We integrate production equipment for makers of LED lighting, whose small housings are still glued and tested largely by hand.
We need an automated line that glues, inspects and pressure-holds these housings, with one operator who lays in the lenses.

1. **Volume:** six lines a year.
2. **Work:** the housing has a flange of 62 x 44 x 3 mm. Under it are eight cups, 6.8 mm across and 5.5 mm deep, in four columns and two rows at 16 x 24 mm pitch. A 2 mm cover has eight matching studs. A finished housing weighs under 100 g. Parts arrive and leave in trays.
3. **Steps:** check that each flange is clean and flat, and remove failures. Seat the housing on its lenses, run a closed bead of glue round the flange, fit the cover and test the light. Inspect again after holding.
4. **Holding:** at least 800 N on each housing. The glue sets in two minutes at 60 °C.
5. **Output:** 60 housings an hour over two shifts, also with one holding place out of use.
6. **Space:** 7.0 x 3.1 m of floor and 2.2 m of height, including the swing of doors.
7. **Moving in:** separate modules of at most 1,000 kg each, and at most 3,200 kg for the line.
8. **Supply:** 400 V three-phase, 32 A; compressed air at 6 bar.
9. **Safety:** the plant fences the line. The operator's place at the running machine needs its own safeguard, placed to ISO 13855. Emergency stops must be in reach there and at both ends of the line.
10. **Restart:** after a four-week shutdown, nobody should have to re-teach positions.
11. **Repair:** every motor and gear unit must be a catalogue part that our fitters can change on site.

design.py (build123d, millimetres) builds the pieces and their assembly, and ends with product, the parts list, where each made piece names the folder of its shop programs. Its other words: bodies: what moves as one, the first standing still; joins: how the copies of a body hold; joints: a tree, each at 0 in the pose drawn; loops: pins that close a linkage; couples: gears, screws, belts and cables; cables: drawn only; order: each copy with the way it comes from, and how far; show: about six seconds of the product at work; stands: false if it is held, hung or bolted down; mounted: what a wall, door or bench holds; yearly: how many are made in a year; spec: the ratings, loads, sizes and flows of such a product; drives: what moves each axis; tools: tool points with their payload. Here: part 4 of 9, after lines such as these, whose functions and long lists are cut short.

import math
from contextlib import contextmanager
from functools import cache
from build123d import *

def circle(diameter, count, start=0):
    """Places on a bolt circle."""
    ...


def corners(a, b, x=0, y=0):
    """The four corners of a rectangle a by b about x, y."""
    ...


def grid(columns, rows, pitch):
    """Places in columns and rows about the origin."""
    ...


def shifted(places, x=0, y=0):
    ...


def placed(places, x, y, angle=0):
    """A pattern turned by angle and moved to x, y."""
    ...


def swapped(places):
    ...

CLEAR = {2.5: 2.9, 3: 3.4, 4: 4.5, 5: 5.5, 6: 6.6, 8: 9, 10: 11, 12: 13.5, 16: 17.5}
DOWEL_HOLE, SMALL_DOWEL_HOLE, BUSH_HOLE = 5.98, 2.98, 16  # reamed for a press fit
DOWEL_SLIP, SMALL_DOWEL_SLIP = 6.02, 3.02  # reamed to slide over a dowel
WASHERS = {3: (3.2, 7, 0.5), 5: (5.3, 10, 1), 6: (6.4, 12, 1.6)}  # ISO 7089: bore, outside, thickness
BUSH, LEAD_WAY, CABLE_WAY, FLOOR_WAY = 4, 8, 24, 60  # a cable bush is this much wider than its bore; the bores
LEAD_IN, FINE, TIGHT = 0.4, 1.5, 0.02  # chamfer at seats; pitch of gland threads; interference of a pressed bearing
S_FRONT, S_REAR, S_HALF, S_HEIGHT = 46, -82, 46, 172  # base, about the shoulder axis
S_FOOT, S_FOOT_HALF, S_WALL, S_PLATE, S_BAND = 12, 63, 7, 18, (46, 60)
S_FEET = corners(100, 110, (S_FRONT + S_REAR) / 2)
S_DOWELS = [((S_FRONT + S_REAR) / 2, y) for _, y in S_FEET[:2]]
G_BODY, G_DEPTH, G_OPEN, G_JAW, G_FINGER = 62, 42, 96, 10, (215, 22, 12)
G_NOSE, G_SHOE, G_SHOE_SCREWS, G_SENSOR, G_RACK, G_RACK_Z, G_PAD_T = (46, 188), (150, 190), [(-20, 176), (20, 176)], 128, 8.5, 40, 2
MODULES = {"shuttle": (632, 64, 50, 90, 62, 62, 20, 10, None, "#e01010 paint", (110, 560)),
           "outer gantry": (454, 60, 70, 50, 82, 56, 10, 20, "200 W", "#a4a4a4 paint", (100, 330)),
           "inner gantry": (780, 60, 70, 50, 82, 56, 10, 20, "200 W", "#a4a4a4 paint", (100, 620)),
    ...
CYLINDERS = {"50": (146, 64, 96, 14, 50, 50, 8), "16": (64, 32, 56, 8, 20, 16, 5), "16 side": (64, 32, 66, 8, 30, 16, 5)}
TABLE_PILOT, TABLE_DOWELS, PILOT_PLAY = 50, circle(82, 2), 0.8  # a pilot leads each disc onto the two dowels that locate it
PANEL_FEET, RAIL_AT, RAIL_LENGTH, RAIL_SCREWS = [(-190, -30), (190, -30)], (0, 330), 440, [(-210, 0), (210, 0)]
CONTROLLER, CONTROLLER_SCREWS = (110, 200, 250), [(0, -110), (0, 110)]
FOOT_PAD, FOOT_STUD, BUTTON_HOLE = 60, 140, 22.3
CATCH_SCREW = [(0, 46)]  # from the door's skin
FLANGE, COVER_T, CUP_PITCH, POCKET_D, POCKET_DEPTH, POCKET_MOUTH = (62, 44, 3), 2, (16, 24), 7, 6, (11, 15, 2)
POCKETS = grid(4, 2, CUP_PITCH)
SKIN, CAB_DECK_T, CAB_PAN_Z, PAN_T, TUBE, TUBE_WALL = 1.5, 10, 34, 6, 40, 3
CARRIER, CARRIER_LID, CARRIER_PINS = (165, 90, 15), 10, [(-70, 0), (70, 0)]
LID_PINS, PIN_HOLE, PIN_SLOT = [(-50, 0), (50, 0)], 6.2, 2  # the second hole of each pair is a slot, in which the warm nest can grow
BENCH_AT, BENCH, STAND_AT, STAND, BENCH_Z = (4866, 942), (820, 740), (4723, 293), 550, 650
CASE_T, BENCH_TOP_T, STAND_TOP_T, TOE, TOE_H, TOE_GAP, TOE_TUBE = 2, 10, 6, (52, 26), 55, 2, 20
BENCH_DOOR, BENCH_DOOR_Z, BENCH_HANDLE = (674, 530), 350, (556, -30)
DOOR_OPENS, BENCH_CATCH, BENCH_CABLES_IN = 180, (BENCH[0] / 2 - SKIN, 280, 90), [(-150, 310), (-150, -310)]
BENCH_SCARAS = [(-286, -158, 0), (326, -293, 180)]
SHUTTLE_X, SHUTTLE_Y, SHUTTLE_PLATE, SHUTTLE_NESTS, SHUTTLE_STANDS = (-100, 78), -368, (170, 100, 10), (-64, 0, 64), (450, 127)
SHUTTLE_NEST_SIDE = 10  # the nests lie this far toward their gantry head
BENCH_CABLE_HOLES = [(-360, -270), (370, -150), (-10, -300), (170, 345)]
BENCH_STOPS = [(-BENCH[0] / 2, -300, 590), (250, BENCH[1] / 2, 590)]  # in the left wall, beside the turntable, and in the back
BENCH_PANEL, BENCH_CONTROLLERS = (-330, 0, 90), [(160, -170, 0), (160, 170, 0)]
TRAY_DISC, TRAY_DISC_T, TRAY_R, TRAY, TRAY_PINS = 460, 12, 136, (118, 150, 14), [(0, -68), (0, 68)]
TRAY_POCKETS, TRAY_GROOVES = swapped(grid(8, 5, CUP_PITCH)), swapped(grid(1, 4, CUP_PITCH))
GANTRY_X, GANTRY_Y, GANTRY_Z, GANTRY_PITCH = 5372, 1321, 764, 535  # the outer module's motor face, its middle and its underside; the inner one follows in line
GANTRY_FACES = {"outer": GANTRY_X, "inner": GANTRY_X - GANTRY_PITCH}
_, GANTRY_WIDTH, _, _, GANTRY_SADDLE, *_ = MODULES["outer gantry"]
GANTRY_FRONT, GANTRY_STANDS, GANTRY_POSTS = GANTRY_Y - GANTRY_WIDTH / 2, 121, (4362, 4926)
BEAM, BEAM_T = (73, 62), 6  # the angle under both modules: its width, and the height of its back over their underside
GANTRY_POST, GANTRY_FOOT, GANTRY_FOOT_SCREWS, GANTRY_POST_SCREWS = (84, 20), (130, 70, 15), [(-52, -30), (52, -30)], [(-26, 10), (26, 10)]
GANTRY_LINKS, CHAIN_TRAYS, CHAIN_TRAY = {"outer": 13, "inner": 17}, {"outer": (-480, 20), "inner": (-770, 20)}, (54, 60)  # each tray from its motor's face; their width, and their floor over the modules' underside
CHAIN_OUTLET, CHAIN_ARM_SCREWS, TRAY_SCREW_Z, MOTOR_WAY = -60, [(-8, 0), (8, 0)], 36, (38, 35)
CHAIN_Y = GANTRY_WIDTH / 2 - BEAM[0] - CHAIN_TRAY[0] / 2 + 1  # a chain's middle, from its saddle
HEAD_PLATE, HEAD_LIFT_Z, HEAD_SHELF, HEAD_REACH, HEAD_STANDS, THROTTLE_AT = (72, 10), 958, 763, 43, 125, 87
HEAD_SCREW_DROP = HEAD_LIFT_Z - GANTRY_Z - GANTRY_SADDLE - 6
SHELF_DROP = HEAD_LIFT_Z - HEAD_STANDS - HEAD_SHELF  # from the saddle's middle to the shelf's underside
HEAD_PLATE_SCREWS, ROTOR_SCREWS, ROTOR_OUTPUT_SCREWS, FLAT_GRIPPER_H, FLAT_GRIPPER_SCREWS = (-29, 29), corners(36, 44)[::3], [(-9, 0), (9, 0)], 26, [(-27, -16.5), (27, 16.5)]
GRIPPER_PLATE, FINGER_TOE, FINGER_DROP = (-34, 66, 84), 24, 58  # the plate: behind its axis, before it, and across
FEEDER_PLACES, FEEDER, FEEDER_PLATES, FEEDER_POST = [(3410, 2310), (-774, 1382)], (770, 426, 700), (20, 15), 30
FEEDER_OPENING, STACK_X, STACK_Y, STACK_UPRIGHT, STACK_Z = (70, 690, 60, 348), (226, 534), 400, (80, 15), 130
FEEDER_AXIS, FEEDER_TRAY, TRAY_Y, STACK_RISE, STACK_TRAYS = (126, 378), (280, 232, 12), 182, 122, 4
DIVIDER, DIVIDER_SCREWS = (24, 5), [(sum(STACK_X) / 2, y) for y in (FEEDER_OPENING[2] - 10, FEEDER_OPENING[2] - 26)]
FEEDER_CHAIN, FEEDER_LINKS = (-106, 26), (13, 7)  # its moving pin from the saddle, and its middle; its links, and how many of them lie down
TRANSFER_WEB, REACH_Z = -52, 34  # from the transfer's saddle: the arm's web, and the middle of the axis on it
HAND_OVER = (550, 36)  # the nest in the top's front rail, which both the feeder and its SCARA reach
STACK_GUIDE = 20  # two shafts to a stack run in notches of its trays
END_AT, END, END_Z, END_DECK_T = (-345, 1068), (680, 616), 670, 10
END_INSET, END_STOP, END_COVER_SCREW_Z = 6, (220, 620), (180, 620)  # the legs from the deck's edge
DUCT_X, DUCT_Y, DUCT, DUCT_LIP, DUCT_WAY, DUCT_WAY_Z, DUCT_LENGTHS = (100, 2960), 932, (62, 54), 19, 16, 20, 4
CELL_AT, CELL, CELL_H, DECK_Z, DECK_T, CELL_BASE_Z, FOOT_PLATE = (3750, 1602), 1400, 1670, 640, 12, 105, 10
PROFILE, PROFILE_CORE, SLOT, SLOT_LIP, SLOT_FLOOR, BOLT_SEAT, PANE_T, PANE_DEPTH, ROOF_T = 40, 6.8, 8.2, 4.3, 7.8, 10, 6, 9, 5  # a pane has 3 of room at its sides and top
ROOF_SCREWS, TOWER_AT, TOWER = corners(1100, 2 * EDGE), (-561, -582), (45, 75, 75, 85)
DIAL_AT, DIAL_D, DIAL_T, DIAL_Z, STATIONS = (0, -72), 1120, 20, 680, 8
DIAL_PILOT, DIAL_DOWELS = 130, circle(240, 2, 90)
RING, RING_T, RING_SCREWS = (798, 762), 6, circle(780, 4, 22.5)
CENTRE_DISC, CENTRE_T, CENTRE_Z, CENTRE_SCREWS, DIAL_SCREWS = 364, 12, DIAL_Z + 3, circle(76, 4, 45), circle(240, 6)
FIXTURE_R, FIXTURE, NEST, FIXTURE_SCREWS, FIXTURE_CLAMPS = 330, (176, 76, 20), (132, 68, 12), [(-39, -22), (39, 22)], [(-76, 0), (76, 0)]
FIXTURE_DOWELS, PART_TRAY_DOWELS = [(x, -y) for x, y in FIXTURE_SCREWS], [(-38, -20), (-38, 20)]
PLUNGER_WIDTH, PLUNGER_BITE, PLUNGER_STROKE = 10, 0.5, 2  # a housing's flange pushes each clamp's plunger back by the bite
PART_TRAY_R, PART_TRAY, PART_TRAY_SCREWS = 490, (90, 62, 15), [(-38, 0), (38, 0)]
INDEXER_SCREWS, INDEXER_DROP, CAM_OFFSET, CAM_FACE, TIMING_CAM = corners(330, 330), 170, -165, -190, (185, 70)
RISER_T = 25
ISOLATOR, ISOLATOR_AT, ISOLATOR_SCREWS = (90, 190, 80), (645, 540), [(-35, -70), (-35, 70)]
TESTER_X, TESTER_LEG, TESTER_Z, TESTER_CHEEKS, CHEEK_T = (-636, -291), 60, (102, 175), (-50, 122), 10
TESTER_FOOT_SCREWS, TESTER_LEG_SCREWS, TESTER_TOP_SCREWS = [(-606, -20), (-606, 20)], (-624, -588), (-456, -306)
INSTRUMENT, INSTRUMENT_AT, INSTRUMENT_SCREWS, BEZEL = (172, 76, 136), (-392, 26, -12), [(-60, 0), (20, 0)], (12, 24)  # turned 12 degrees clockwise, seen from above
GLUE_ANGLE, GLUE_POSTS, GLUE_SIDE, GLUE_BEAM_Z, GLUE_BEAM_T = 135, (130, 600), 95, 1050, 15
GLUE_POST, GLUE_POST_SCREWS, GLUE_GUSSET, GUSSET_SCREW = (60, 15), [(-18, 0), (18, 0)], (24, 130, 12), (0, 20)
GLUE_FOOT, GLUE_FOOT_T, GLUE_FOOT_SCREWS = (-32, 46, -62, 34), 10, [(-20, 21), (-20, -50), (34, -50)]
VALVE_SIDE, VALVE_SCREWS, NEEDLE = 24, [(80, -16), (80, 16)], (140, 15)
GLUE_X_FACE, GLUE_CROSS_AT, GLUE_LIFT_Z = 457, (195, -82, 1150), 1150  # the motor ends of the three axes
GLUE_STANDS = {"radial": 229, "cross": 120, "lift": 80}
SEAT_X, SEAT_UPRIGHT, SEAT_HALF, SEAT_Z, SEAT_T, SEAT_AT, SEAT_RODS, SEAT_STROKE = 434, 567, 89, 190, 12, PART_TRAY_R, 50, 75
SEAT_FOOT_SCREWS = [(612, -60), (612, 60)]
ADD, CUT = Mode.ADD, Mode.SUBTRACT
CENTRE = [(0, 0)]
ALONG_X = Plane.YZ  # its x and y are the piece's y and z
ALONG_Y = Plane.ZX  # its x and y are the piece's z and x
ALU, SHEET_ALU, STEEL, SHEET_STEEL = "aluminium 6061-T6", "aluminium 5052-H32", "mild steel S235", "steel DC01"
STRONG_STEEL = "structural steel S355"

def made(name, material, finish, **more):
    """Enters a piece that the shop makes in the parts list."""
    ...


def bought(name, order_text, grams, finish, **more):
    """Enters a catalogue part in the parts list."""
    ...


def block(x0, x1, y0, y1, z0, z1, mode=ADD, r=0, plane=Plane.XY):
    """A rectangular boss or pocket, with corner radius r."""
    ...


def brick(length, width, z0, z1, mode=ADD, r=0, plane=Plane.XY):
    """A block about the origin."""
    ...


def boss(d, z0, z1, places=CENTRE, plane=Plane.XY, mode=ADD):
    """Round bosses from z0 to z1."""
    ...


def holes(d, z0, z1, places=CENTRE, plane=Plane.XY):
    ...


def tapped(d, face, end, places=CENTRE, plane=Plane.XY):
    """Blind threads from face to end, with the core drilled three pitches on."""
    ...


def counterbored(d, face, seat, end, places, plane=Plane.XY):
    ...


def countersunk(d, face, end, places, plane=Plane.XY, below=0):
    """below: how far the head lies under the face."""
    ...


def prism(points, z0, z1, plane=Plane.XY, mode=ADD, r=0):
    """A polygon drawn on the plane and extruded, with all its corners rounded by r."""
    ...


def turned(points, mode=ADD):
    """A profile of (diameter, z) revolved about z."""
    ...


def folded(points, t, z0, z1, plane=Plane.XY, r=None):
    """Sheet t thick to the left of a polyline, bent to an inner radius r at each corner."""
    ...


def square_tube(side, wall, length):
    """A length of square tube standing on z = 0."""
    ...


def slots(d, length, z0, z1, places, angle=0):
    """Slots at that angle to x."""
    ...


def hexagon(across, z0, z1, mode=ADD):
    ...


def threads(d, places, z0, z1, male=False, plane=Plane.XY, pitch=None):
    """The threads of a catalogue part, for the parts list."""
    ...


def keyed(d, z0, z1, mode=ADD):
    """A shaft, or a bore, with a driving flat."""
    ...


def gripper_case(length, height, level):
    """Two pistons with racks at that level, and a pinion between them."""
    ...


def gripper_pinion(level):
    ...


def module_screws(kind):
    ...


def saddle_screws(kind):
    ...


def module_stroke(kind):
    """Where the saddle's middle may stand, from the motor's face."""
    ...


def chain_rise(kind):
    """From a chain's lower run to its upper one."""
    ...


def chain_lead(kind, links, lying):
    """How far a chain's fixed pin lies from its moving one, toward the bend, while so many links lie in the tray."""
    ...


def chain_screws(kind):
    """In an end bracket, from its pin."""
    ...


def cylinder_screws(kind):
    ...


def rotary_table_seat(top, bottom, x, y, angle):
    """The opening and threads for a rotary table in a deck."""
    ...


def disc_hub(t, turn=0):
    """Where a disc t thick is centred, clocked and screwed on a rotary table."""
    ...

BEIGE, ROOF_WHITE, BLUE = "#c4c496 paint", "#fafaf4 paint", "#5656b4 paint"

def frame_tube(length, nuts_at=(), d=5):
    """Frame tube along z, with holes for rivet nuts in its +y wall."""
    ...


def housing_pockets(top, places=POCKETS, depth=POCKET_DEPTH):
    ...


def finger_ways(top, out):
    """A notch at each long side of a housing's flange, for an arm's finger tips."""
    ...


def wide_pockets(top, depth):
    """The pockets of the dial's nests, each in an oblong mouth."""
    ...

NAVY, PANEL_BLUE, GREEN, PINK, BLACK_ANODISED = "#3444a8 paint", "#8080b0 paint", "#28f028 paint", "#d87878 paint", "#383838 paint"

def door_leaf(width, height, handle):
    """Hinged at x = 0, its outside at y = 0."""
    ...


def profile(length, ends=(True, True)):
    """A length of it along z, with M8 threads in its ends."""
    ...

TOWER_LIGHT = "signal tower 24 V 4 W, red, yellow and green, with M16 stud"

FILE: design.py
@bought("Tower base", TOWER_LIGHT, 50, "#d8d8d8 plastic", threads=threads(16, CENTRE, 0, -18, male=True))
def make_tower_base():
    with BuildPart() as base:
        turned([(9, -18), (16, -18), (16, 0), (66, 0), (66, 6), (9, 6)])
    return base.part


def tower_tier(height):
    with BuildPart() as tier:
        boss(TOWER[0], 0, height)
        holes(TOWER[0] - 8, 3, height - 3)
    return tier.part


@bought("Tower green", TOWER_LIGHT, 60, "#10a010 plastic")
def make_tower_green():
    return tower_tier(TOWER[1])


@bought("Tower yellow", TOWER_LIGHT, 60, "#c8c800 plastic")
def make_tower_yellow():
    return tower_tier(TOWER[2])


@bought("Tower red", TOWER_LIGHT, 70, "#d00808 plastic")
def make_tower_red():
    return tower_tier(TOWER[3])


def push_button(head, plate=DECK_T):
    """For a 22 hole in a plate that thick, with its own snap rim and contact block."""
    turned([(0, -plate - 34), (20, -plate - 34), (20, -plate - 2), (22.9, -plate - 1), (22.9, -plate - 0.05), (22.2, -plate - 0.05), (22.2, 0), (28, 0), *head])
    holes(19, -plate - 30, -2)


MUSHROOM = [(28, 8), (18, 10), (18, 26), (32, 28), (32, 35), (22, 40), (0, 41)]


@bought("Start button", "snap-in push button 22, lit, 24 V", 25, "#20d8e0 plastic")
def make_start_button():
    with BuildPart() as button:
        push_button([(28, 5), (20, 6), (20, 9), (0, 10)])
    return button.part


@bought("Stop button", "snap-in emergency stop 22, two break contacts", 45, "#e81010 plastic")
def make_stop_button():
    with BuildPart() as button:
        push_button(MUSHROOM)
    return button.part


@bought("Panel stop button", "snap-in emergency stop 22 for sheet to 2, two break contacts", 42, "#e81010 plastic")
def make_panel_stop_button():
    with BuildPart() as button:
        push_button(MUSHROOM, CASE_T)
    return button.part


@bought("Isolator", "enclosed main isolator, four poles, 400 V 40 A, handle for a padlock", 520, "#909090 plastic")
def make_isolator():
    width, height, depth = ISOLATOR
    with BuildPart() as case:
        brick(width, height, CASE_T, depth - 20, r=4)
        boss(16, 0, CASE_T, ISOLATOR_SCREWS)
        boss(56, depth - 20, depth - 14)
        brick(12, 54, depth - 14, depth, r=3)
        holes(8, -6, 6, [(16, depth - 7)], ALONG_X)
        counterbored(5, depth, 6, 0, ISOLATOR_SCREWS)
    return case.part


@bought("Presence sensor", "photoelectric sensor 24 V PNP on a post with M6 stud", 70, "#202848 plastic", threads=threads(6, CENTRE, 0, -10, male=True))
def make_presence_sensor():
    with BuildPart() as sensor:
        turned([(0, -10), (6, -10), (6, 0), (16, 0), (16, 45), (0, 45)])
        brick(20, 20, 45, 110, r=3)
    return sensor.part


INDEXER = "roller cam indexer, reducer 8:1, eight stops, oil-filled, with clamp hub, timing cam and fixed centre post"
GEARMOTOR = "helical geared motor 400 V 0.75 kW, 70 rpm, 100 Nm, with brake"
CAM_Z, GEARMOTOR_SCREWS = -DECK_T - INDEXER_DROP / 2, circle(115, 4, 45)
TURRET_TOP, SWITCH_LUG = DIAL_Z - DIAL_T - DECK_Z, CAM_Z - TIMING_CAM[1] / 2 - 14


@bought("Indexer", INDEXER, 52000, "#b0b0a8 paint", threads=threads(10, INDEXER_SCREWS, -DECK_T, -DECK_T - 25)
        + threads(6, CENTRE_SCREWS, CENTRE_Z - DECK_Z, CENTRE_Z - DECK_Z - 16) + threads(8, shifted(GEARMOTOR_SCREWS, CAM_OFFSET, CAM_Z), CAM_FACE, CAM_FACE + 18, plane=ALONG_X)
        + threads(12, [(TIMING_CAM[0], CAM_OFFSET)], SWITCH_LUG, SWITCH_LUG + 8, pitch=1))
def make_indexer():
    bottom = -DECK_T - INDEXER_DROP
    with BuildPart() as case:
        brick(370, 370, -DECK_T - 25, -DECK_T, r=20)
        boss(330, bottom, -DECK_T)
        block(CAM_FACE, 160, CAM_OFFSET - 72, CAM_OFFSET + 72, bottom, -DECK_T - 1, r=10)
        holes(250.2, bottom + 20, 0)
        holes(290.2, -60.1, -39.9)
        holes(80.4, -120, 120, [(CAM_OFFSET, CAM_Z)], ALONG_X)
        holes(40.1, CAM_FACE, 160, [(CAM_OFFSET, CAM_Z)], ALONG_X)
        block(150, TIMING_CAM[0] + 15, CAM_OFFSET - 15, CAM_OFFSET + 15, SWITCH_LUG, SWITCH_LUG + 8)
        holes(12, SWITCH_LUG, SWITCH_LUG + 8, [(TIMING_CAM[0], CAM_OFFSET)])
        boss(100, bottom, CENTRE_Z - DECK_Z)
        holes(50, bottom, CENTRE_Z - DECK_Z)
        holes(10, -DECK_T - 25, -DECK_T, INDEXER_SCREWS)
        holes(6, CENTRE_Z - DECK_Z - 16, CENTRE_Z - DECK_Z, CENTRE_SCREWS)
        holes(8, CAM_FACE, CAM_FACE + 18, shifted(GEARMOTOR_SCREWS, CAM_OFFSET, CAM_Z), ALONG_X)
    return case.part


@bought("Indexer turret", INDEXER, 28000, "steel", threads=threads(10, DIAL_SCREWS, TURRET_TOP, TURRET_TOP - 24))
def make_indexer_turret():
    top, pilot = TURRET_TOP, DIAL_PILOT - PILOT_PLAY
    with BuildPart() as turret:
        turned([(100.4, -140), (249, -140), (249, -60), (290, -60), (290, -40), (250, -40), (250, -10), (300, -10), (300, top), (pilot, top), (pilot, top + 7), (pilot - 2, top + 8), (100.4, top + 8)])
        holes(10, top - 24, top, DIAL_SCREWS)
        holes(DOWEL_HOLE, top - 10, top, DIAL_DOWELS)
    return turret.part


@bought("Indexer cam", INDEXER, 8000, "steel")
def make_indexer_cam():
    with BuildPart() as cam:
        boss(40, CAM_FACE + 1, 200)
        boss(80, -119, 119)
        keyed(24, CAM_FACE + 1, CAM_FACE + 50, CUT)
        at, d = TIMING_CAM
        boss(d - 16, at - 5, at + 5)
        with Locations(Pos(0, 0, at) * Rot(0, 0, -135)):
            Cylinder(d / 2, 10, arc_size=90, align=(None, None, Align.CENTER))  # the lobe lasts as long as the dwell
    return cam.part


@bought("Dwell switch", "inductive switch M12 x 1, 24 V PNP", 25, "steel", threads=threads(12, CENTRE, 0, -12, male=True, pitch=1))
def make_dwell_switch():
    """Tells the PLC that the dial stands locked, and stops the motor there."""
    with BuildPart() as switch:
        boss(12, -12, 0)
        hexagon(17, 0, 4)
        boss(10, 4, 34)
    return switch.part


@bought("Gearmotor", GEARMOTOR, 15000, "#606878 paint")
def make_gearmotor():
    with BuildPart() as motor:
        boss(140, -10, 0)
        boss(96, -50, -10)
        brick(130, 130, -140, -50, r=20)
        boss(140, -370, -140)
        block(-45, 45, -100, -60, -280, -190, r=8)
        holes(CLEAR[8], -10, 0, GEARMOTOR_SCREWS)
        holes(24.1, -330, 0)
        holes(71, -300, -170)
    return motor.part


@bought("Gearmotor shaft", GEARMOTOR, 4000, "steel")
def make_gearmotor_shaft():
    with BuildPart() as shaft:
        boss(24, -329, 0)
        boss(70, -299, -171)
        keyed(24, 0, 46)
    return shaft.part


def on_stations(places):
    return [p for k in range(STATIONS) for p in placed(places, 0, 0, 360 * k / STATIONS)]


@made("Dial", ALU, "#fcfcd4 paint")
def make_dial():
    with BuildPart() as dial:
        boss(DIAL_D, -DIAL_T, 0)
        holes(DIAL_PILOT, -DIAL_T, 0)
        holes(DOWEL_SLIP, -DIAL_T, 0, DIAL_DOWELS)
        holes(DOWEL_HOLE, -DIAL_T, 0, on_stations(shifted(FIXTURE_DOWELS, FIXTURE_R) + shifted(PART_TRAY_DOWELS, PART_TRAY_R)))
        countersunk(10, 0, -DIAL_T, DIAL_SCREWS)
        holes(6, -DIAL_T, 0, on_stations(shifted(FIXTURE_SCREWS, FIXTURE_R)))
        holes(5, -DIAL_T, 0, on_stations(shifted(PART_TRAY_SCREWS, PART_TRAY_R)) + RING_SCREWS)
    return dial.part


@made("Dial ring", ALU, "#c010c0 paint")
def make_dial_ring():
    with BuildPart() as ring:
        boss(RING[0], 0, RING_T)
        holes(RING[1], 0, RING_T)
        countersunk(5, RING_T, 0, RING_SCREWS)
    return ring.part


@made("Centre disc", ALU, "#fcfcfc paint")
def make_centre_disc():
    with BuildPart() as disc:
        boss(CENTRE_DISC, 0, CENTRE_T)
        countersunk(6, CENTRE_T, 0, CENTRE_SCREWS)
        holes(5, 0, CENTRE_T, placed(shifted(GLUE_FOOT_SCREWS, GLUE_POSTS[0], GLUE_SIDE), 0, 0, GLUE_ANGLE))
    return disc.part


@made("Fixture base", ALU, "#202020 paint")
def make_fixture_base():
    length, width, t = FIXTURE
    with BuildPart() as base:
        brick(length, width, 0, t, r=8)
        for side in (-1, 1):  # it stands on its middle, and overhangs the ring
            block(side * (RING[1] / 2 - FIXTURE_R - 4), side * length, -width, width, 0, RING_T + 2, CUT)
            block(-NEST[0] / 2 + 10, NEST[0] / 2 - 10, side * (NEST[1] / 2 - 3), side * width, t - 5, t, CUT, r=4.5)
        holes(CLEAR[6], 0, t, FIXTURE_SCREWS)
        holes(DOWEL_SLIP, 0, t, FIXTURE_DOWELS)
        holes(5, 0, t, FIXTURE_CLAMPS)
    return base.part


@made("Fixture nest", "acetal (POM)", "#f8f8f8 plastic")
def make_fixture_nest():
    length, width, t = NEST
    with BuildPart() as nest:
        brick(length, width, 0, t, r=4)
        wide_pockets(t, t)
        for side in (-1, 1):
            for end, top in ((length, 8.5), (FLANGE[0] / 2 + 12, t)):  # a tunnel for each plunger, and a window for its nose
                block(side * (FLANGE[0] / 2 - 2.5), side * end, -PLUNGER_WIDTH / 2 - 2, PLUNGER_WIDTH / 2 + 2, 0, top, CUT, r=3)
        finger_ways(t, width)
        holes(DOWEL_SLIP, 0, t, FIXTURE_DOWELS)
        holes(CLEAR[6], 0, t, FIXTURE_SCREWS)
        holes(WASHERS[6][1] + 1, t - 8, t, FIXTURE_SCREWS)
    return nest.part


SIDE_CLAMP = "spring side clamp 60 N with long plunger and two release fingers, on an M5 stud"


@bought("Fixture clamp", SIDE_CLAMP, 70, "#28306c paint", threads=threads(5, CENTRE, 0, -10, male=True))
def make_fixture_clamp():
    """A pivot block with two upright release fingers, and a spring barrel behind each."""
    half, fingers = PLUNGER_WIDTH / 2 + 0.05, (-17, 17)
    with BuildPart() as clamp:  # its springs are left off, and its fingers are one with the block
        boss(5, -10, 0)
        brick(18, 72, 0, 4, r=6)
        brick(16, 48, 0, 11, r=2)
        boss(8, -27, 27, [(12, 1)], ALONG_Y)
        for y in fingers:
            prism([(-6, 4), (6, 4), (6, 16), (2, 24), (2, 36), (-1, 36), (-8, 24), (-8, 19), (-6, 17)], -y - 4, -y + 4, Plane.XZ)
        boss(11, 0, 15, [(y, 7) for y in fingers], ALONG_X)
        boss(6, 15, 18, [(y, 7) for y in fingers], ALONG_X)
        boss(7, 4, 7, [(0, -31.5), (0, 31.5)])
        block(-9, 9, -half, half, 1.95, 8.05, CUT)
        block(-4, PLUNGER_STROKE, -half - 3, half + 3, 1.95, 8.05, CUT)
    return clamp.part


@bought("Clamp plunger", SIDE_CLAMP, 30, "steel")
def make_clamp_plunger():
    """Its nose bears on the end of a housing's flange, which goes in over a ramp of 20 degrees."""
    tip, top, half = FLANGE[0] / 2 - PLUNGER_BITE - FIXTURE_CLAMPS[1][0], NEST[2] + FLANGE[2], PLUNGER_WIDTH / 2
    with BuildPart() as plunger:
        prism([(8, 2), (8, 8), (tip + 8, 8), (tip + 8, top + 3), (tip + 3 * math.tan(math.radians(20)), top + 3), (tip, top), (tip, 0.05), (tip + 8, 0.05), (tip + 8, 2)], -half, half, Plane.XZ)
        block(-4, 0, -half - 3, half + 3, 2, 8)
    return plunger.part


@made("Part tray", "acetal (POM)", "#f8d0d0 plastic")
def make_part_tray():
    length, width, t = PART_TRAY
    with BuildPart() as tray:
        brick(length, width, 0, t, r=3)
        wide_pockets(t, 9)  # deep enough for a lens under each cup
        holes(DOWEL_SLIP, 0, t, PART_TRAY_DOWELS)
        holes(CLEAR[5], 0, t, PART_TRAY_SCREWS)
        holes(WASHERS[5][1] + 1, t - 7, t, PART_TRAY_SCREWS)
    return tray.part

@made("SCARA riser", ALU, "aluminium")
def make_scara_riser():
    with BuildPart() as riser:
        block(S_REAR, S_FRONT, -S_FOOT_HALF - 2, S_FOOT_HALF + 2, 0, RISER_T, r=3)
        holes(CLEAR[6], 0, RISER_T, S_FEET)
        holes(DOWEL_SLIP, 0, RISER_T, S_DOWELS)
    return riser.part


def at_cheeks(places):
    return [p for y in TESTER_CHEEKS for p in shifted(places, 0, y)]


@made("Tester foot", ALU, PINK)
def make_tester_foot():
    with BuildPart() as foot:
        block(TESTER_X[0], TESTER_X[0] + TESTER_LEG, -30, 30, 0, 12, r=3)
        holes(CLEAR[6], 0, 12, TESTER_FOOT_SCREWS)
        countersunk(6, 0, 12, [(x, 0) for x in TESTER_LEG_SCREWS])
    return foot.part


@made("Tester cheek", ALU, PINK)
def make_tester_cheek():
    """x runs along the dial's radius, and y up from the deck."""
    (x0, x1), (low, high) = TESTER_X, TESTER_Z
    with BuildPart() as cheek:
        prism([(x0, 12), (x0 + TESTER_LEG, 12), (x0 + TESTER_LEG, low), (x1, low), (x1, high), (x0, high)], -CHEEK_T / 2, CHEEK_T / 2, r=1)
        tapped(6, 12, 26, [(0, x) for x in TESTER_LEG_SCREWS], ALONG_Y)
        tapped(5, high, high - 12, [(0, x) for x in TESTER_TOP_SCREWS], ALONG_Y)
    return cheek.part


@made("Tester top", ALU, "#f8f8f8 paint")
def make_tester_top():
    with BuildPart() as top:
        block(TESTER_X[1] - 195, TESTER_X[1], TESTER_CHEEKS[0] - 8, TESTER_CHEEKS[1] + 8, 0, 10, r=2)
        countersunk(5, 10, 0, at_cheeks([(x, 0) for x in TESTER_TOP_SCREWS]) + placed(cylinder_screws("16"), -FIXTURE_R, 0, 90))
        holes(CLEAR[5], 0, 10, placed(INSTRUMENT_SCREWS, *INSTRUMENT_AT))
    return top.part


TESTER = "LED tester 24 V 15 W with display"


def tester_screen(margin, y0, y1, mode=ADD):
    """A field of the instrument's front; y counts inward from it."""
    length, depth, height = INSTRUMENT
    block(margin - length / 2, length / 2 - margin, y0 - depth / 2, y1 - depth / 2, margin, height - margin, mode)


@bought("Tester", TESTER, 1300, "#e8e8e8 paint", threads=threads(5, INSTRUMENT_SCREWS, 0, 10))
def make_tester():
    length, depth, height = INSTRUMENT
    sockets = [(4, 32), (4, 100)]
    with BuildPart() as case:
        block(3 - length / 2, length / 2 - 3, -depth / 2, depth / 2, 0, height - 3, r=3)
        block(-length / 2, length / 2, -depth / 2, BEZEL[0] - depth / 2, 0, height, r=2)
        tester_screen(BEZEL[0], 0, 2, CUT)
        tester_screen(BEZEL[1], 0, 5, CUT)
        boss(28, 0, length / 2 + 16, sockets, ALONG_X)
        holes(14, length / 2 + 8, length / 2 + 16, sockets, ALONG_X)
        holes(5, 0, 10, INSTRUMENT_SCREWS)
    return case.part


@bought("Tester display", TESTER, 40, "#108888 plastic")
def make_tester_display():
    with BuildPart() as glass:
        tester_screen(BEZEL[1], 3, 5)
    return glass.part


@bought("Probe block", "block of 16 spring probes with terminal strip, on an M5 stud", 60, "#b0a010 plastic", threads=threads(5, CENTRE, 0, 7, male=True))
def make_probe_block():
    with BuildPart() as probes:
        boss(5, 0, 7)
        brick(66, 44, -8, 0, r=2)
        block(25, 33, -20, 20, 0, 58)
        holes(4, 30, 33, shifted(grid(2, 6, (16, 8)), 0, 30), ALONG_X)
        boss(2, -16.5, -8, [(x, y + v) for x, y in POCKETS for v in (-2.5, 2.5)])
    return probes.part


@made("Inner glue post", ALU, "aluminium")
def make_inner_glue_post():
    """x runs along the dial's radius, and y up from the foot."""
    (width, t), height = GLUE_POST, GLUE_BEAM_Z - CENTRE_Z - CENTRE_T - GLUE_FOOT_T
    with BuildPart() as post:
        block(-width / 2, width / 2, 0, height, -t / 2, t / 2)
        for face, end in ((0, 16), (height, height - 14)):
            tapped(6, face, end, swapped(GLUE_POST_SCREWS), ALONG_Y)
        holes(CLEAR[5], -t / 2, t / 2, [(0, GLUE_GUSSET[1] / 2)])
    return post.part


@made("Glue post gusset", ALU, "aluminium")
def make_glue_post_gusset():
    """x runs away from the post, and y up from the foot."""
    width, height, t = GLUE_GUSSET
    with BuildPart() as gusset:
        prism([(0, 0), (width, 0), (width, 24), (8, height), (0, height)], -t / 2, t / 2)
        tapped(6, 0, 16, [(0, GUSSET_SCREW[1] - GLUE_POST[1] / 2)], ALONG_Y)
        tapped(5, 0, 11, [(height / 2, 0)], ALONG_X)
    return gusset.part


@made("Glue post foot", ALU, "#f4f4f4 paint")
def make_glue_post_foot():
    with BuildPart() as foot:
        block(*GLUE_FOOT, 0, GLUE_FOOT_T, r=3)
        holes(CLEAR[5], 0, GLUE_FOOT_T, GLUE_FOOT_SCREWS)
        countersunk(6, 0, GLUE_FOOT_T, [*GLUE_POST_SCREWS, GUSSET_SCREW])
    return foot.part


@made("Outer glue post", "aluminium 6063-T6", "aluminium")
def make_outer_glue_post():
    with BuildPart() as post:
        profile(GLUE_BEAM_Z - DECK_Z)
    return post.part


@made("Glue beam", ALU, BLACK_ANODISED)
def make_glue_beam():
    """Lies on both posts; x runs along the dial's radius."""
    with BuildPart() as beam:
        block(GLUE_POSTS[0] - GLUE_POST[0] / 2, GLUE_POSTS[1] + PROFILE / 2, -PROFILE / 2, PROFILE / 2, 0, GLUE_BEAM_T, r=3)
        countersunk(6, GLUE_BEAM_T, 0, shifted(GLUE_POST_SCREWS, GLUE_POSTS[0]))
        countersunk(8, GLUE_BEAM_T, 0, [(GLUE_POSTS[1], 0)])
        holes(CLEAR[5], 0, GLUE_BEAM_T, placed(module_screws("glue"), GLUE_X_FACE, 0, 180))
    return beam.part


def mid_stroke(kind):
    return sum(module_stroke(kind)) / 2


CROSS_SEAT = GLUE_CROSS_AT[0] - GLUE_X_FACE + GLUE_STANDS["radial"], GLUE_CROSS_AT[1] - GLUE_SIDE, GLUE_CROSS_AT[2] - GLUE_BEAM_Z - GLUE_BEAM_T - MODULES["glue"][4]  # from the radial axis's saddle


@made("Cross bracket", STRONG_STEEL, "#f4f4f4 paint")
def make_cross_bracket():
    """Stands on the saddle of the radial axis, and carries the cross axis."""
    (x, y, z), half = CROSS_SEAT, MODULES["cross"][1] / 2
    end = y + MODULES["cross"][-1][0] - 16
    with BuildPart() as bracket:
        folded([(x - 4, z + half), (x - 4, 0), (half, 0)], 4, -half, -end, Plane.XZ, 6)
        block(x + 22, half, end - 1, -half, -1, 5, CUT)
        holes(CLEAR[5], 0, 4, saddle_screws("glue"))
        holes(CLEAR[5], x - 4, x, shifted(module_screws("cross"), y, z), ALONG_X)
    return bracket.part


@made("Lift plate", ALU, "aluminium")
def make_lift_plate():
    """Lies on the cross axis's saddle, and carries the lift; y runs down."""
    stations = placed(module_screws("glue"), 0, GLUE_CROSS_AT[2] - GLUE_LIFT_Z, 90)
    with BuildPart() as plate:
        block(-23, 23, -23, stations[-1][1] + 15, 0, 10, r=3)
        countersunk(5, 10, 0, saddle_screws("cross"))
        holes(CLEAR[5], 0, 10, stations)
    return plate.part


@made("Valve holder", ALU, "aluminium")
def make_valve_holder():
    """Lies on the lift's saddle; x runs down."""
    with BuildPart() as holder:
        prism([(-25, 22), (-25, -22), (25, -22), (50, -22 - VALVE_SIDE), (110, -22 - VALVE_SIDE), (110, 22 - VALVE_SIDE), (60, 22)], 0, 10, r=3)
        countersunk(5, 10, 0, saddle_screws("glue"))
        holes(4, 0, 10, shifted(VALVE_SCREWS, 0, -VALVE_SIDE))
    return holder.part


VALVE = "needle dispensing valve, air-operated, with 55 cc syringe"


@bought("Glue valve", VALVE, 260, "steel")
def make_glue_valve():
    """Its back is z = 0, and its needle points along x."""
    with BuildPart() as valve:
        block(68, 92, -22, 22, 0, 8, r=3)
        block(62, 106, -11, 11, 0, 32, r=2)
        boss(12, 106, 124, [(0, NEEDLE[1])], ALONG_X)
        boss(1.6, 124, NEEDLE[0], [(0, NEEDLE[1])], ALONG_X)
        holes(CLEAR[4], 0, 8, VALVE_SCREWS)
    return valve.part


@bought("Glue syringe", VALVE, 70, "#e09030 plastic")
def make_glue_syringe():
    with BuildPart() as syringe:
        turned([(0, 0), (8, 0), (8, 16), (24, 24), (24, 140), (30, 140), (30, 150), (0, 150)])
    return syringe.part


@made("Press top", STEEL, "#f0a0a0 paint")
def make_press_top():
    with BuildPart() as top:
        block(SEAT_X, SEAT_UPRIGHT + SEAT_T, -SEAT_HALF, SEAT_HALF, -SEAT_T, 0, r=2)
        holes(20, -SEAT_T, 0, [(SEAT_AT, 0)])
        holes(BUSH_HOLE, -SEAT_T, 0, [(SEAT_AT, -SEAT_RODS), (SEAT_AT, SEAT_RODS)])
    return top.part


@made("Press upright", STEEL, "#a01818 paint")
def make_press_upright():
    with BuildPart() as upright:
        block(-SEAT_HALF, SEAT_HALF, SEAT_T, SEAT_Z - SEAT_T, 0, SEAT_T)
    return upright.part


@made("Press gusset", STEEL, "#a01818 paint")
def make_press_gusset():
    with BuildPart() as gusset:
        prism([(0, SEAT_T), (48, SEAT_T), (48, 28), (10, SEAT_Z - 40), (0, SEAT_Z - 40)], -SEAT_T / 2, SEAT_T / 2)
    return gusset.part


@made("Press foot", STEEL, "#e04040 paint")
def make_press_foot():
    with BuildPart() as foot:
        block(SEAT_UPRIGHT - 4, SEAT_UPRIGHT + 68, -SEAT_HALF, SEAT_HALF, 0, SEAT_T, r=4)
        holes(CLEAR[6], 0, SEAT_T, SEAT_FOOT_SCREWS)
    return foot.part


SEAT_CYLINDER = "air cylinder, bore 25, stroke 75, M20 nose, with reed switches"


@bought("Seating cylinder", SEAT_CYLINDER, 260, "#484848 paint", threads=threads(20, CENTRE, 0, -SEAT_T, male=True, pitch=FINE))
def make_seating_cylinder():
    with BuildPart() as body:
        brick(36, 36, 0, 106, r=5)
        boss(20, -SEAT_T, 0)
        holes(25, 10, SEAT_STROKE + 22)
        holes(10.1, -SEAT_T, 10)
    return body.part


@bought("Seating piston", SEAT_CYLINDER, 130, "steel", threads=threads(6, CENTRE, -48, -58, male=True))
def make_seating_piston():
    with BuildPart() as piston:
        turned([(0, -58), (6, -58), (6, -48), (10, -48), (10, SEAT_STROKE + 10), (24.9, SEAT_STROKE + 10), (24.9, SEAT_STROKE + 22), (0, SEAT_STROKE + 22)])
    return piston.part


@made("Seating pad", ALU, "aluminium")
def make_seating_pad():
    with BuildPart() as pad:
        brick(64, 2 * SEAT_RODS + 24, -12, 0, r=4)
        holes(6, -12, 0, [(0, -SEAT_RODS), (0, 0), (0, SEAT_RODS)])
    return pad.part


@bought("Guide rod", "hardened guide shaft 10 x 140 with M6 end", 90, "steel", threads=threads(6, CENTRE, 0, -10, male=True))
def make_guide_rod():
    with BuildPart() as rod:
        turned([(0, -10), (6, -10), (6, 0), (9.96, 0), (9.96, 139), (8, 140), (0, 140)])
    return rod.part


@bought("Guide bush", "flanged sintered bronze bush 10 x 16 x 20", 25, "bronze")
def make_guide_bush():
    with BuildPart() as bush:
        turned([(10, -17), (16.03, -17), (16.03, 0), (26, 0), (26, 3), (10, 3)])
    return bush.part


# ======== Transfer bench, turntable stand and gantry ========
OLIVE, GREY_BLUE, MAGENTA = "#98984c paint", "#949ab0 paint", "#e818e8 paint"


def arch(plane, half, depth):
    """Cuts the room between two tapered feet out of the walls that the plane's normal crosses."""
    outline = [(-half + TOE[1], 0), (half - TOE[1], 0), (half - TOE[0], TOE_H), (-half + TOE[0], TOE_H)]
    prism(outline, -depth, depth, plane, CUT)


@made("Bench wall", SHEET_STEEL, OLIVE)
def make_bench_wall():
    x, y = BENCH[0] / 2, BENCH[1] / 2
    with BuildPart() as wall:
        folded([(x, y), (-x, y), (-x, -y), (x, -y)], CASE_T, TOE_GAP, BENCH_Z - BENCH_TOP_T)
        arch(Plane.XZ, x, y)
        arch(Plane.YZ, y, x)
        left, back = BENCH_STOPS
        holes(BUTTON_HOLE, -x, CASE_T - x, [left[1:]], ALONG_X)
        holes(BUTTON_HOLE, y - CASE_T, y, [back[::-2]], ALONG_Y)
    return wall.part


@made("Bench door frame", SHEET_STEEL, OLIVE)
def make_bench_door_frame():
    """x runs along it, and y up from the floor."""
    half, (width, height) = BENCH[1] / 2 - CASE_T, BENCH_DOOR
    with BuildPart() as frame:
        block(-half, half, TOE_GAP, BENCH_Z - BENCH_TOP_T, -CASE_T, 0)
        arch(Plane.XY, half + CASE_T, CASE_T)
        block(-width / 2 - 2, width / 2 + 3, BENCH_DOOR_Z - height / 2 - 3, BENCH_DOOR_Z + height / 2 + 3, -CASE_T, 0, CUT, r=2)
    return frame.part


@made("Bench door", SHEET_STEEL, OLIVE)
def make_bench_door():
    with BuildPart() as door:
        door_leaf(*BENCH_DOOR, BENCH_HANDLE)
    return door.part


@made("Bench floor", STEEL, OLIVE)
def make_bench_floor():
    with BuildPart() as pan:
        brick(BENCH[0] - 2 * CASE_T, BENCH[1] - 2 * CASE_T, 0, PAN_T, r=3)
        holes(6, 0, PAN_T, placed(PANEL_FEET, *BENCH_PANEL) + [p for at in BENCH_CONTROLLERS for p in placed(CONTROLLER_SCREWS, *at)])
        holes(5, 0, PAN_T, placed(CATCH_SCREW, *BENCH_CATCH))
        holes(FLOOR_WAY + BUSH, 0, PAN_T, BENCH_CABLES_IN)
    return pan.part


@made("Corner foot", STEEL, "#505050 paint")
def make_corner_foot():
    """Stands in a corner of the walls, under the floor."""
    with BuildPart() as foot:
        square_tube(TOE_TUBE, CASE_T, TOE_H + TOE_GAP)
    return foot.part


@made("Bench top", STEEL, "#fcfc98 paint")
def make_bench_top():
    with BuildPart() as top:
        brick(*BENCH, -BENCH_TOP_T, 0, r=4)
        holes(6, -BENCH_TOP_T, 0, [p for at in BENCH_SCARAS for p in placed(S_FEET, *at)])
        holes(DOWEL_HOLE, -BENCH_TOP_T, 0, [p for at in BENCH_SCARAS for p in placed(S_DOWELS, *at)])
        holes(CLEAR[5], -BENCH_TOP_T, 0, [p for x in SHUTTLE_X for p in placed(module_screws("shuttle"), x, SHUTTLE_Y, 90)])
        holes(8, -BENCH_TOP_T, 0, shifted(GANTRY_FOOT_SCREWS, GANTRY_POSTS[1] - BENCH_AT[0], GANTRY_FRONT - BENCH_AT[1]))
        holes(CABLE_WAY + BUSH, -BENCH_TOP_T, 0, BENCH_CABLE_HOLES)
    return top.part


def saddle_table(kind):
    length, width, t = SHUTTLE_PLATE
    brick(length, width, 0, t, r=3)
    countersunk(5, t, 0, saddle_screws(kind))


@made("Shuttle plate", ALU, MAGENTA)
def make_shuttle_plate():
    with BuildPart() as plate:
        saddle_table("shuttle")
        housing_pockets(SHUTTLE_PLATE[2], [p for x in SHUTTLE_NESTS for p in shifted(swapped(POCKETS), x, SHUTTLE_NEST_SIDE)])
    return plate.part


@made("End plate", ALU, GREEN)
def make_end_plate():
    with BuildPart() as plate:
        saddle_table("feeder")
        holes(DOWEL_HOLE, 0, SHUTTLE_PLATE[2], CARRIER_PINS)
    return plate.part


@made("Stand wall", SHEET_STEEL, GREY_BLUE)
def make_stand_wall():
    half = STAND / 2
    with BuildPart() as wall:
        folded([(-half, -half), (half, -half), (half, half - CASE_T)], CASE_T, TOE_GAP, BENCH_Z - STAND_TOP_T)
        arch(Plane.XZ, half, half)
        arch(Plane.YZ, half, half)
    return wall.part


@made("Stand top", STEEL, ROOF_WHITE)
def make_stand_top():
    with BuildPart() as top:
        brick(STAND, STAND, -STAND_TOP_T, 0, r=4)
        rotary_table_seat(0, -STAND_TOP_T, 0, 0, 90)
    return top.part


@made("Tray disc", ALU, "#f8f800 paint")
def make_tray_disc():
    with BuildPart() as disc:
        boss(TRAY_DISC, 0, TRAY_DISC_T)
        disc_hub(TRAY_DISC_T, 90)
        holes(DOWEL_HOLE, 0, TRAY_DISC_T, [p for x in (-TRAY_R, TRAY_R) for p in shifted(TRAY_PINS, x)])
    return disc.part


@made("Tray", "acetal (POM)", "#e8e8f0 plastic")
def make_tray():
    length, width, t = TRAY
    with BuildPart() as tray:
        brick(length, width, 0, t, r=4)
        housing_pockets(t, TRAY_POCKETS)
        holes(PIN_HOLE, 0, t, TRAY_PINS[:1])
        slots(PIN_HOLE, PIN_SLOT, 0, t, TRAY_PINS[1:], 90)
        for x, _ in TRAY_GROOVES:
            block(x - 1.5, x + 1.5, -width, width, t - 2, t, CUT)
    return tray.part


def gantry_post(table_z):
    """x runs along the beam, and y up from the foot."""
    height = GANTRY_Z - BEAM_T - table_z - GANTRY_FOOT[2]
    with BuildPart() as post:
        block(-GANTRY_POST[0] / 2, GANTRY_POST[0] / 2, 0, height, -GANTRY_POST[1], 0)
        holes(9, -GANTRY_POST[1], 0, [(0, 30), (0, 75)])
        for face, end in ((0, 18), (height, height - 25)):
            tapped(8, face, end, [(-y, x) for x, y in GANTRY_POST_SCREWS], ALONG_Y)
    return post.part


@made("Cell gantry post", ALU, "#989898 paint")
def make_cell_gantry_post():
    return gantry_post(DECK_Z)


@made("Bench gantry post", ALU, "#989898 paint")
def make_bench_gantry_post():
    return gantry_post(BENCH_Z)


@made("Gantry foot", ALU, "#f0f0f0 paint")
def make_gantry_foot():
    length, width, t = GANTRY_FOOT
    with BuildPart() as foot:
        block(-length / 2, length / 2, 24 - width, 24, 0, t, r=3)
        holes(CLEAR[8], 0, t, GANTRY_FOOT_SCREWS)
        countersunk(8, 0, t, GANTRY_POST_SCREWS)
    return foot.part


def tray_screws(side):
    """From the motor's face, and up from the modules' underside."""
    start, end = CHAIN_TRAYS[side]
    return [(x, TRAY_SCREW_Z) for x in (start + 40, (start + end) / 2, end - 40)]


@made("Gantry beam", STEEL, "#a4a4a4 paint")
def make_gantry_beam():
    """An angle that lies on both posts and carries both modules. x counts from the outer motor's face, y from the front, and z from the modules' underside."""
    width, height = BEAM
    with BuildPart() as beam:
        folded([(0, -BEAM_T), (width, -BEAM_T), (width, height)], BEAM_T, -GANTRY_PITCH - MODULES["inner gantry"][0], 0, ALONG_X)
        countersunk(8, 0, -BEAM_T, [p for x in GANTRY_POSTS for p in shifted(GANTRY_POST_SCREWS, x - GANTRY_X)])
        for side, face in GANTRY_FACES.items():
            holes(CLEAR[5], -BEAM_T, 0, placed(module_screws(side + " gantry"), face - GANTRY_X, GANTRY_WIDTH / 2, 180))
            holes(5, width - BEAM_T, width, swapped(shifted(tray_screws(side), face - GANTRY_X)), ALONG_Y)
        holes(LEAD_WAY + BUSH, width - BEAM_T, width, swapped(shifted([MOTOR_WAY], -GANTRY_PITCH)), ALONG_Y)
    return beam.part


CHAIN_PIN, CHAIN_Z = -chain_screws("small")[0][0], CHAIN_TRAY[1] + chain_rise("small") - GANTRY_SADDLE  # a gantry chain's moving pin and its seat, from the saddle


def chain_tray(side):
    """x counts from its motor's face, y from the beam's back, and z from the modules' underside."""
    width, floor = CHAIN_TRAY
    middle, pin = GANTRY_WIDTH / 2 - BEAM[0] - CHAIN_Y, -GANTRY_STANDS - CHAIN_PIN - chain_lead("small", GANTRY_LINKS[side], 1)
    with BuildPart() as tray:
        folded([(width, floor + 16), (width, floor), (0, floor), (0, TRAY_SCREW_Z - 12)], CASE_T, *CHAIN_TRAYS[side], ALONG_X)
        holes(CLEAR[5], -5, 5, swapped(tray_screws(side)), ALONG_Y)
        holes(CABLE_WAY + BUSH, floor - CASE_T, floor, [(CHAIN_OUTLET, middle)])
        holes(3, floor - CASE_T, floor, placed(chain_screws("small"), pin, middle, 180))
    return tray.part


@made("Chain tray", SHEET_STEEL, "#f0f0e8 paint")
def make_chain_tray():
    return chain_tray("inner")


@made("Short chain tray", SHEET_STEEL, "#f0f0e8 paint")
def make_short_chain_tray():
    return chain_tray("outer")


@made("Chain arm", SHEET_STEEL, "#f0f0e8 paint")
def make_chain_arm():
    """Stands on a saddle plate, and carries its chain's moving end."""
    with BuildPart() as arm:
        folded([(CHAIN_Y - 22, CHAIN_Z - CASE_T), (-32, CHAIN_Z - CASE_T), (-32, 12), (10, 12)], CASE_T, -14, 14, ALONG_X)
        holes(CLEAR[4], 12, 12 + CASE_T, CHAIN_ARM_SCREWS)
        holes(3, CHAIN_Z - CASE_T, CHAIN_Z, shifted(chain_screws("small"), CHAIN_PIN, CHAIN_Y))
    return arm.part


@made("Saddle plate", ALU, "aluminium")
def make_saddle_plate():
    """Lies on a gantry saddle, and holds the head plate on its +y edge."""
    with BuildPart() as plate:
        block(-36, 36, -30, 34, 0, 12, r=1)
        counterbored(5, 12, 6, 0, saddle_screws("outer gantry"))
        holes(4, 0, 12, CHAIN_ARM_SCREWS)
        tapped(5, 34, 23, [(6, x) for x in HEAD_PLATE_SCREWS], ALONG_Y)
    return plate.part


@made("Head plate", ALU, "#585860 paint")
def make_head_plate():
    """x runs down from the lift's motor."""
    with BuildPart() as plate:
        block(20, MODULES["head"][0], -HEAD_PLATE[0] / 2, HEAD_PLATE[0] / 2, -HEAD_PLATE[1], 0, r=3)
        countersunk(5, -HEAD_PLATE[1], 0, module_screws("head"))
        holes(CLEAR[5], -HEAD_PLATE[1], 0, [(HEAD_SCREW_DROP, y) for y in HEAD_PLATE_SCREWS])
    return plate.part


@made("Head bracket", ALU, "#c010c0 paint")
def make_head_bracket():
    """Lies on the lift's saddle: x runs down, and z forward."""
    with BuildPart() as bracket:
        side = [(-25, 0), (SHELF_DROP, 0), (SHELF_DROP, THROTTLE_AT + 9), (SHELF_DROP - 10, THROTTLE_AT + 9), (SHELF_DROP - 10, 64), (-25, 20)]
        prism(side, -40, 40, Plane.XZ)
        fillet(bracket.edges().filter_by(Axis.Y).sort_by_distance((side[4][0], 0, side[4][1]))[0], 10)
        block(-40, SHELF_DROP - 10, -34, 34, 8, THROTTLE_AT + 9, CUT, r=10.5)
        holes(CLEAR[5], 0, 8, saddle_screws("head"))
        holes(32, SHELF_DROP - 10, SHELF_DROP, [(0, HEAD_REACH)], ALONG_X)
        holes(5, SHELF_DROP - 10, SHELF_DROP, [(-x, HEAD_REACH + y) for x, y in ROTOR_SCREWS], ALONG_X)
        holes(6, SHELF_DROP - 10, SHELF_DROP, [(0, THROTTLE_AT)], ALONG_X)
    return bracket.part


TURN_CYLINDER = "rotary air cylinder, vane type, 180 degrees, 1.2 Nm, with adjustable stops"


@bought("Turn cylinder", TURN_CYLINDER, 230, "#e0e0e0 paint")
def make_turn_cylinder():
    with BuildPart() as case:
        brick(46, 56, 0, 30, r=3)
        boss(34, 30, 46)
        holes(12.1, 0, 40)
        holes(26.2, 7.9, 24.1)
        holes(CLEAR[5], 0, 30, ROTOR_SCREWS)
    return case.part


@bought("Turn cylinder shaft", TURN_CYLINDER, 110, "steel", threads=threads(4, swapped(ROTOR_OUTPUT_SCREWS), -14, -4))
def make_turn_cylinder_shaft():
    with BuildPart() as shaft:
        turned([(0, -14), (28, -14), (28, -1), (12, -1), (12, 8), (26, 8), (26, 24), (12, 24), (12, 39), (0, 39)])
        holes(4, -14, -4, swapped(ROTOR_OUTPUT_SCREWS))
    return shaft.part


@bought("Turn throttle", "air throttle with knob, on an M6 stud", 14, "#20d8e0 plastic", threads=threads(6, CENTRE, 0, -9, male=True))
def make_turn_throttle():
    with BuildPart() as throttle:
        turned([(0, -9), (6, -9), (6, 0), (12, 0), (12, 44), (22, 44), (22, 52), (0, 52)])
    return throttle.part


@made("Gripper plate", ALU, "#8888e8 paint")
def make_gripper_plate():
    """Its z points down, away from the rotary cylinder."""
    with BuildPart() as plate:
        block(*GRIPPER_PLATE[:2], -GRIPPER_PLATE[2] / 2, GRIPPER_PLATE[2] / 2, 0, 12)
        rear, front = plate.edges().filter_by(Axis.Z).group_by(Axis.X)
        fillet(rear, 24)
        fillet(front, 4)
        counterbored(4, 12, 7, 0, ROTOR_OUTPUT_SCREWS)
        holes(4, 0, 12, FLAT_GRIPPER_SCREWS)
    return plate.part


FLAT_GRIPPER = "rack and pinion gripper cylinder, flat, bore 10, 80 N, with check valve"
FLAT_JAW_SCREWS = [(-10, FLAT_GRIPPER_H / 2 + 5), (10, FLAT_GRIPPER_H / 2 + 5)]


@bought("Flat gripper", FLAT_GRIPPER, 160, "#303030 paint")
def make_flat_gripper():
    with BuildPart() as body:
        gripper_case(G_OPEN - 2 * G_JAW - 8, FLAT_GRIPPER_H, FLAT_GRIPPER_H / 2)
        counterbored(4, FLAT_GRIPPER_H, 16, 0, FLAT_GRIPPER_SCREWS)
    return body.part


@bought("Flat gripper jaw", FLAT_GRIPPER, 70, "steel", threads=threads(4, FLAT_JAW_SCREWS, G_OPEN / 2, G_OPEN / 2 - G_JAW, plane=ALONG_X))
def make_flat_gripper_jaw():
    with BuildPart() as jaw:
        block(G_OPEN / 2 - G_JAW, G_OPEN / 2, -18, 18, 1, FLAT_GRIPPER_H - 1)
        boss(10, -28, G_OPEN / 2 - G_JAW, [(-G_RACK, FLAT_GRIPPER_H / 2)], ALONG_X)
        holes(4, G_OPEN / 2 - G_JAW, G_OPEN / 2, FLAT_JAW_SCREWS, ALONG_X)
    return jaw.part


@bought("Flat gripper pinion", FLAT_GRIPPER, 5, "steel")
def make_flat_gripper_pinion():
    with BuildPart() as pinion:
        gripper_pinion(FLAT_GRIPPER_H / 2)
    return pinion.part


@made("Short finger", ALU, "#a0a0a0 paint")
def make_short_finger():
    """Its toe meets a housing's flange 2 before the jaw's stroke ends."""
    with BuildPart() as finger:
        block(-18, 18, 10, FINGER_DROP, -FINGER_TOE, 6, r=3)
        block(-18, 18, 10, FINGER_DROP - 8, -FINGER_TOE, 0, CUT)
        countersunk(4, 6, 0, FLAT_JAW_SCREWS)
    return finger.part


# ======== Tray feeder ========
FEEDER_POSTS = corners(FEEDER[0] - FEEDER_POST, FEEDER[1] - FEEDER_POST, FEEDER[0] / 2, FEEDER[1] / 2)
UPRIGHT_SCREWS = [(x + v, STACK_Y + STACK_UPRIGHT[1] / 2) for x in STACK_X for v in (-25, 25)]
FEEDER_CLEAR = FEEDER[2] - sum(FEEDER_PLATES)
TRAY_NOTCHES = [(-FEEDER_TRAY[0] / 2 - 2, 0), (FEEDER_TRAY[0] / 2 + 2, 0)]
STACK_GUIDES = [p for x in STACK_X for p in shifted(TRAY_NOTCHES, x, TRAY_Y)]
REACH_START = HAND_OVER[1] + module_stroke("reach")[1] - FEEDER_AXIS[1]  # the motor end of the arm's axis, from the transfer's saddle
PICK_SIDE = TRANSFER_WEB + 4 + MODULES["reach"][4] + CYLINDERS["16 side"][1] / 2  # the cups, likewise
FEEDER_PIN = STACK_X[0] - PICK_SIDE + FEEDER_CHAIN[0] - chain_lead("small", *FEEDER_LINKS)  # the chain's fixed pin
FEEDER_OUTLET, FEEDER_CHAIN_Z = (FEEDER_PIN + 85, FEEDER_CHAIN[1]), chain_rise("small") - MODULES["feeder"][4]
TOW_SCREWS = [(FEEDER_CHAIN[1] - FEEDER_AXIS[1] + y, 2 * REACH_Z - 5) for y in (34, 54)]  # in the arm's web


@made("Feeder base", ALU, "#f4f4f4 paint")
def make_feeder_base():
    with BuildPart() as base:
        block(0, FEEDER[0], 0, FEEDER[1], 0, FEEDER_PLATES[0], r=2)
        countersunk(8, 0, FEEDER_PLATES[0], FEEDER_POSTS + STACK_GUIDES + UPRIGHT_SCREWS)
        holes(16, 0, FEEDER_PLATES[0], corners(FEEDER[0] - 150, FEEDER[1] - 130, FEEDER[0] / 2, FEEDER[1] / 2))
    return base.part


@made("Feeder top", ALU, "#f4f4f4 paint")
def make_feeder_top():
    with BuildPart() as top:
        block(0, FEEDER[0], 0, FEEDER[1], -FEEDER_PLATES[1], 0, r=2)
        block(*FEEDER_OPENING, -FEEDER_PLATES[1], 0, CUT, r=6)
        countersunk(8, 0, -FEEDER_PLATES[1], FEEDER_POSTS + UPRIGHT_SCREWS[1:3])
        holes(CLEAR[5], -FEEDER_PLATES[1], 0, shifted(module_screws("feeder"), *FEEDER_AXIS))
        housing_pockets(0, shifted(POCKETS, *HAND_OVER))
        holes(5, -FEEDER_PLATES[1], 0, DIVIDER_SCREWS)
        tapped(3, 0, -8, placed(chain_screws("small"), FEEDER_PIN, FEEDER_CHAIN[1], 180))
        holes(DUCT_WAY + BUSH, -FEEDER_PLATES[1], 0, [FEEDER_OUTLET])
    return top.part


@made("Stack divider", ALU, "#a0e0a0 paint")
def make_stack_divider():
    """Reaches across the opening between the stacks, and leads a tray down onto the guides."""
    (width, t), x = DIVIDER, sum(STACK_X) / 2
    with BuildPart() as bar:
        block(x - width / 2, x + width / 2, DIVIDER_SCREWS[1][1] - 10, TRAY_Y + FEEDER_TRAY[1] / 2, 0, t, r=3)
        countersunk(5, t, 0, DIVIDER_SCREWS)
    return bar.part


@made("Feeder post", ALU, "#d8d8d8 paint")
def make_feeder_post():
    with BuildPart() as post:
        brick(FEEDER_POST, FEEDER_POST, 0, FEEDER_CLEAR)
        tapped(8, 0, 24)
        tapped(8, FEEDER_CLEAR, FEEDER_CLEAR - 24)
    return post.part

@made("Stack upright", ALU, "#707070 paint")
def make_stack_upright():
    """x runs up from the feeder's base."""
    width, t = STACK_UPRIGHT
    with BuildPart() as upright:
        block(0, FEEDER_CLEAR, -width / 2, width / 2, -t, 0)
        holes(CLEAR[5], -t, 0, shifted(module_screws("feeder"), STACK_Z - FEEDER_PLATES[0]))
        for face, end in ((0, 21), (FEEDER_CLEAR, FEEDER_CLEAR - 21)):
            tapped(8, face, end, [(-25, -t / 2), (25, -t / 2)], ALONG_X)
    return upright.part


@made("Stack platform", STRONG_STEEL, "#a0e0a0 paint")
def make_stack_platform():
    """Lies on the lift's saddle: x runs up, and z forward."""
    with BuildPart() as platform:
        folded([(-45, 0), (STACK_RISE, 0), (STACK_RISE, 270)], 4, -100, 100, Plane.XZ, 6)
        holes(CLEAR[5], 0, 4, saddle_screws("feeder"))
    return platform.part


@bought("Stack guide", "hardened guide shaft 20 x 679, one end tapped M8, the other tapered", 1660, "steel", threads=threads(8, CENTRE, 0, 24))
def make_stack_guide():
    length = FEEDER[2] - FEEDER_PLATES[0] - 1
    with BuildPart() as shaft:
        turned([(8, 0), (STACK_GUIDE, 0), (STACK_GUIDE, length - 5), (STACK_GUIDE - 6, length), (0, length), (0, 24), (8, 24)])
    return shaft.part


@made("Feeder tray", "acetal (POM)", "#404040 plastic")
def make_feeder_tray():
    length, width, t = FEEDER_TRAY
    with BuildPart() as tray:
        brick(length, width, 0, t, r=5)
        holes(POCKET_D, t - POCKET_DEPTH, t, grid(16, 9, CUP_PITCH))
        holes(STACK_GUIDE + 0.6, 0, t, TRAY_NOTCHES)
    return tray.part


@made("Transfer arm", STRONG_STEEL, "#a8a8a8 paint")
def make_transfer_arm():
    """Stands on the saddle, and carries the axis that reaches forward over the stacks."""
    end = TOW_SCREWS[0][0] - 10
    with BuildPart() as arm:
        folded([(TRANSFER_WEB, 2 * REACH_Z + 4), (TRANSFER_WEB, 0), (42, 0)], 4, -28, -end, Plane.XZ, 6)
        block(TRANSFER_WEB + 30, 50, end, -28, -1, 5, CUT)
        holes(CLEAR[5], 0, 4, saddle_screws("feeder"))
        holes(CLEAR[5], TRANSFER_WEB, TRANSFER_WEB + 4, placed(module_screws("reach"), REACH_START, REACH_Z, 180), ALONG_X)
        holes(4, TRANSFER_WEB, TRANSFER_WEB + 4, TOW_SCREWS, ALONG_X)
    return arm.part


@made("Tow bracket", SHEET_STEEL, "#f0f0e8 paint")
def make_tow_bracket():
    """On the end of the transfer arm, it carries the chain's moving end."""
    y, z = FEEDER_CHAIN[1] - FEEDER_AXIS[1], FEEDER_CHAIN_Z
    with BuildPart() as bracket:
        folded([(FEEDER_CHAIN[0] + 10, z - CASE_T), (TRANSFER_WEB, z - CASE_T), (TRANSFER_WEB, 2 * REACH_Z + 4)], CASE_T, -TOW_SCREWS[1][0] - 10, 22 - y, Plane.XZ)
        holes(CLEAR[4], TRANSFER_WEB - CASE_T, TRANSFER_WEB, TOW_SCREWS, ALONG_X)
        holes(3, z - CASE_T, z, placed(chain_screws("small"), FEEDER_CHAIN[0], y, 180))
    return bracket.part


# ======== End station ========
@made("End leg", STEEL, "#d8d8d8 paint")
def make_end_leg():
    foot = CELL_BASE_Z + PAN_T
    return frame_tube(END_Z - END_DECK_T - foot, [z - foot for z in END_COVER_SCREW_Z])
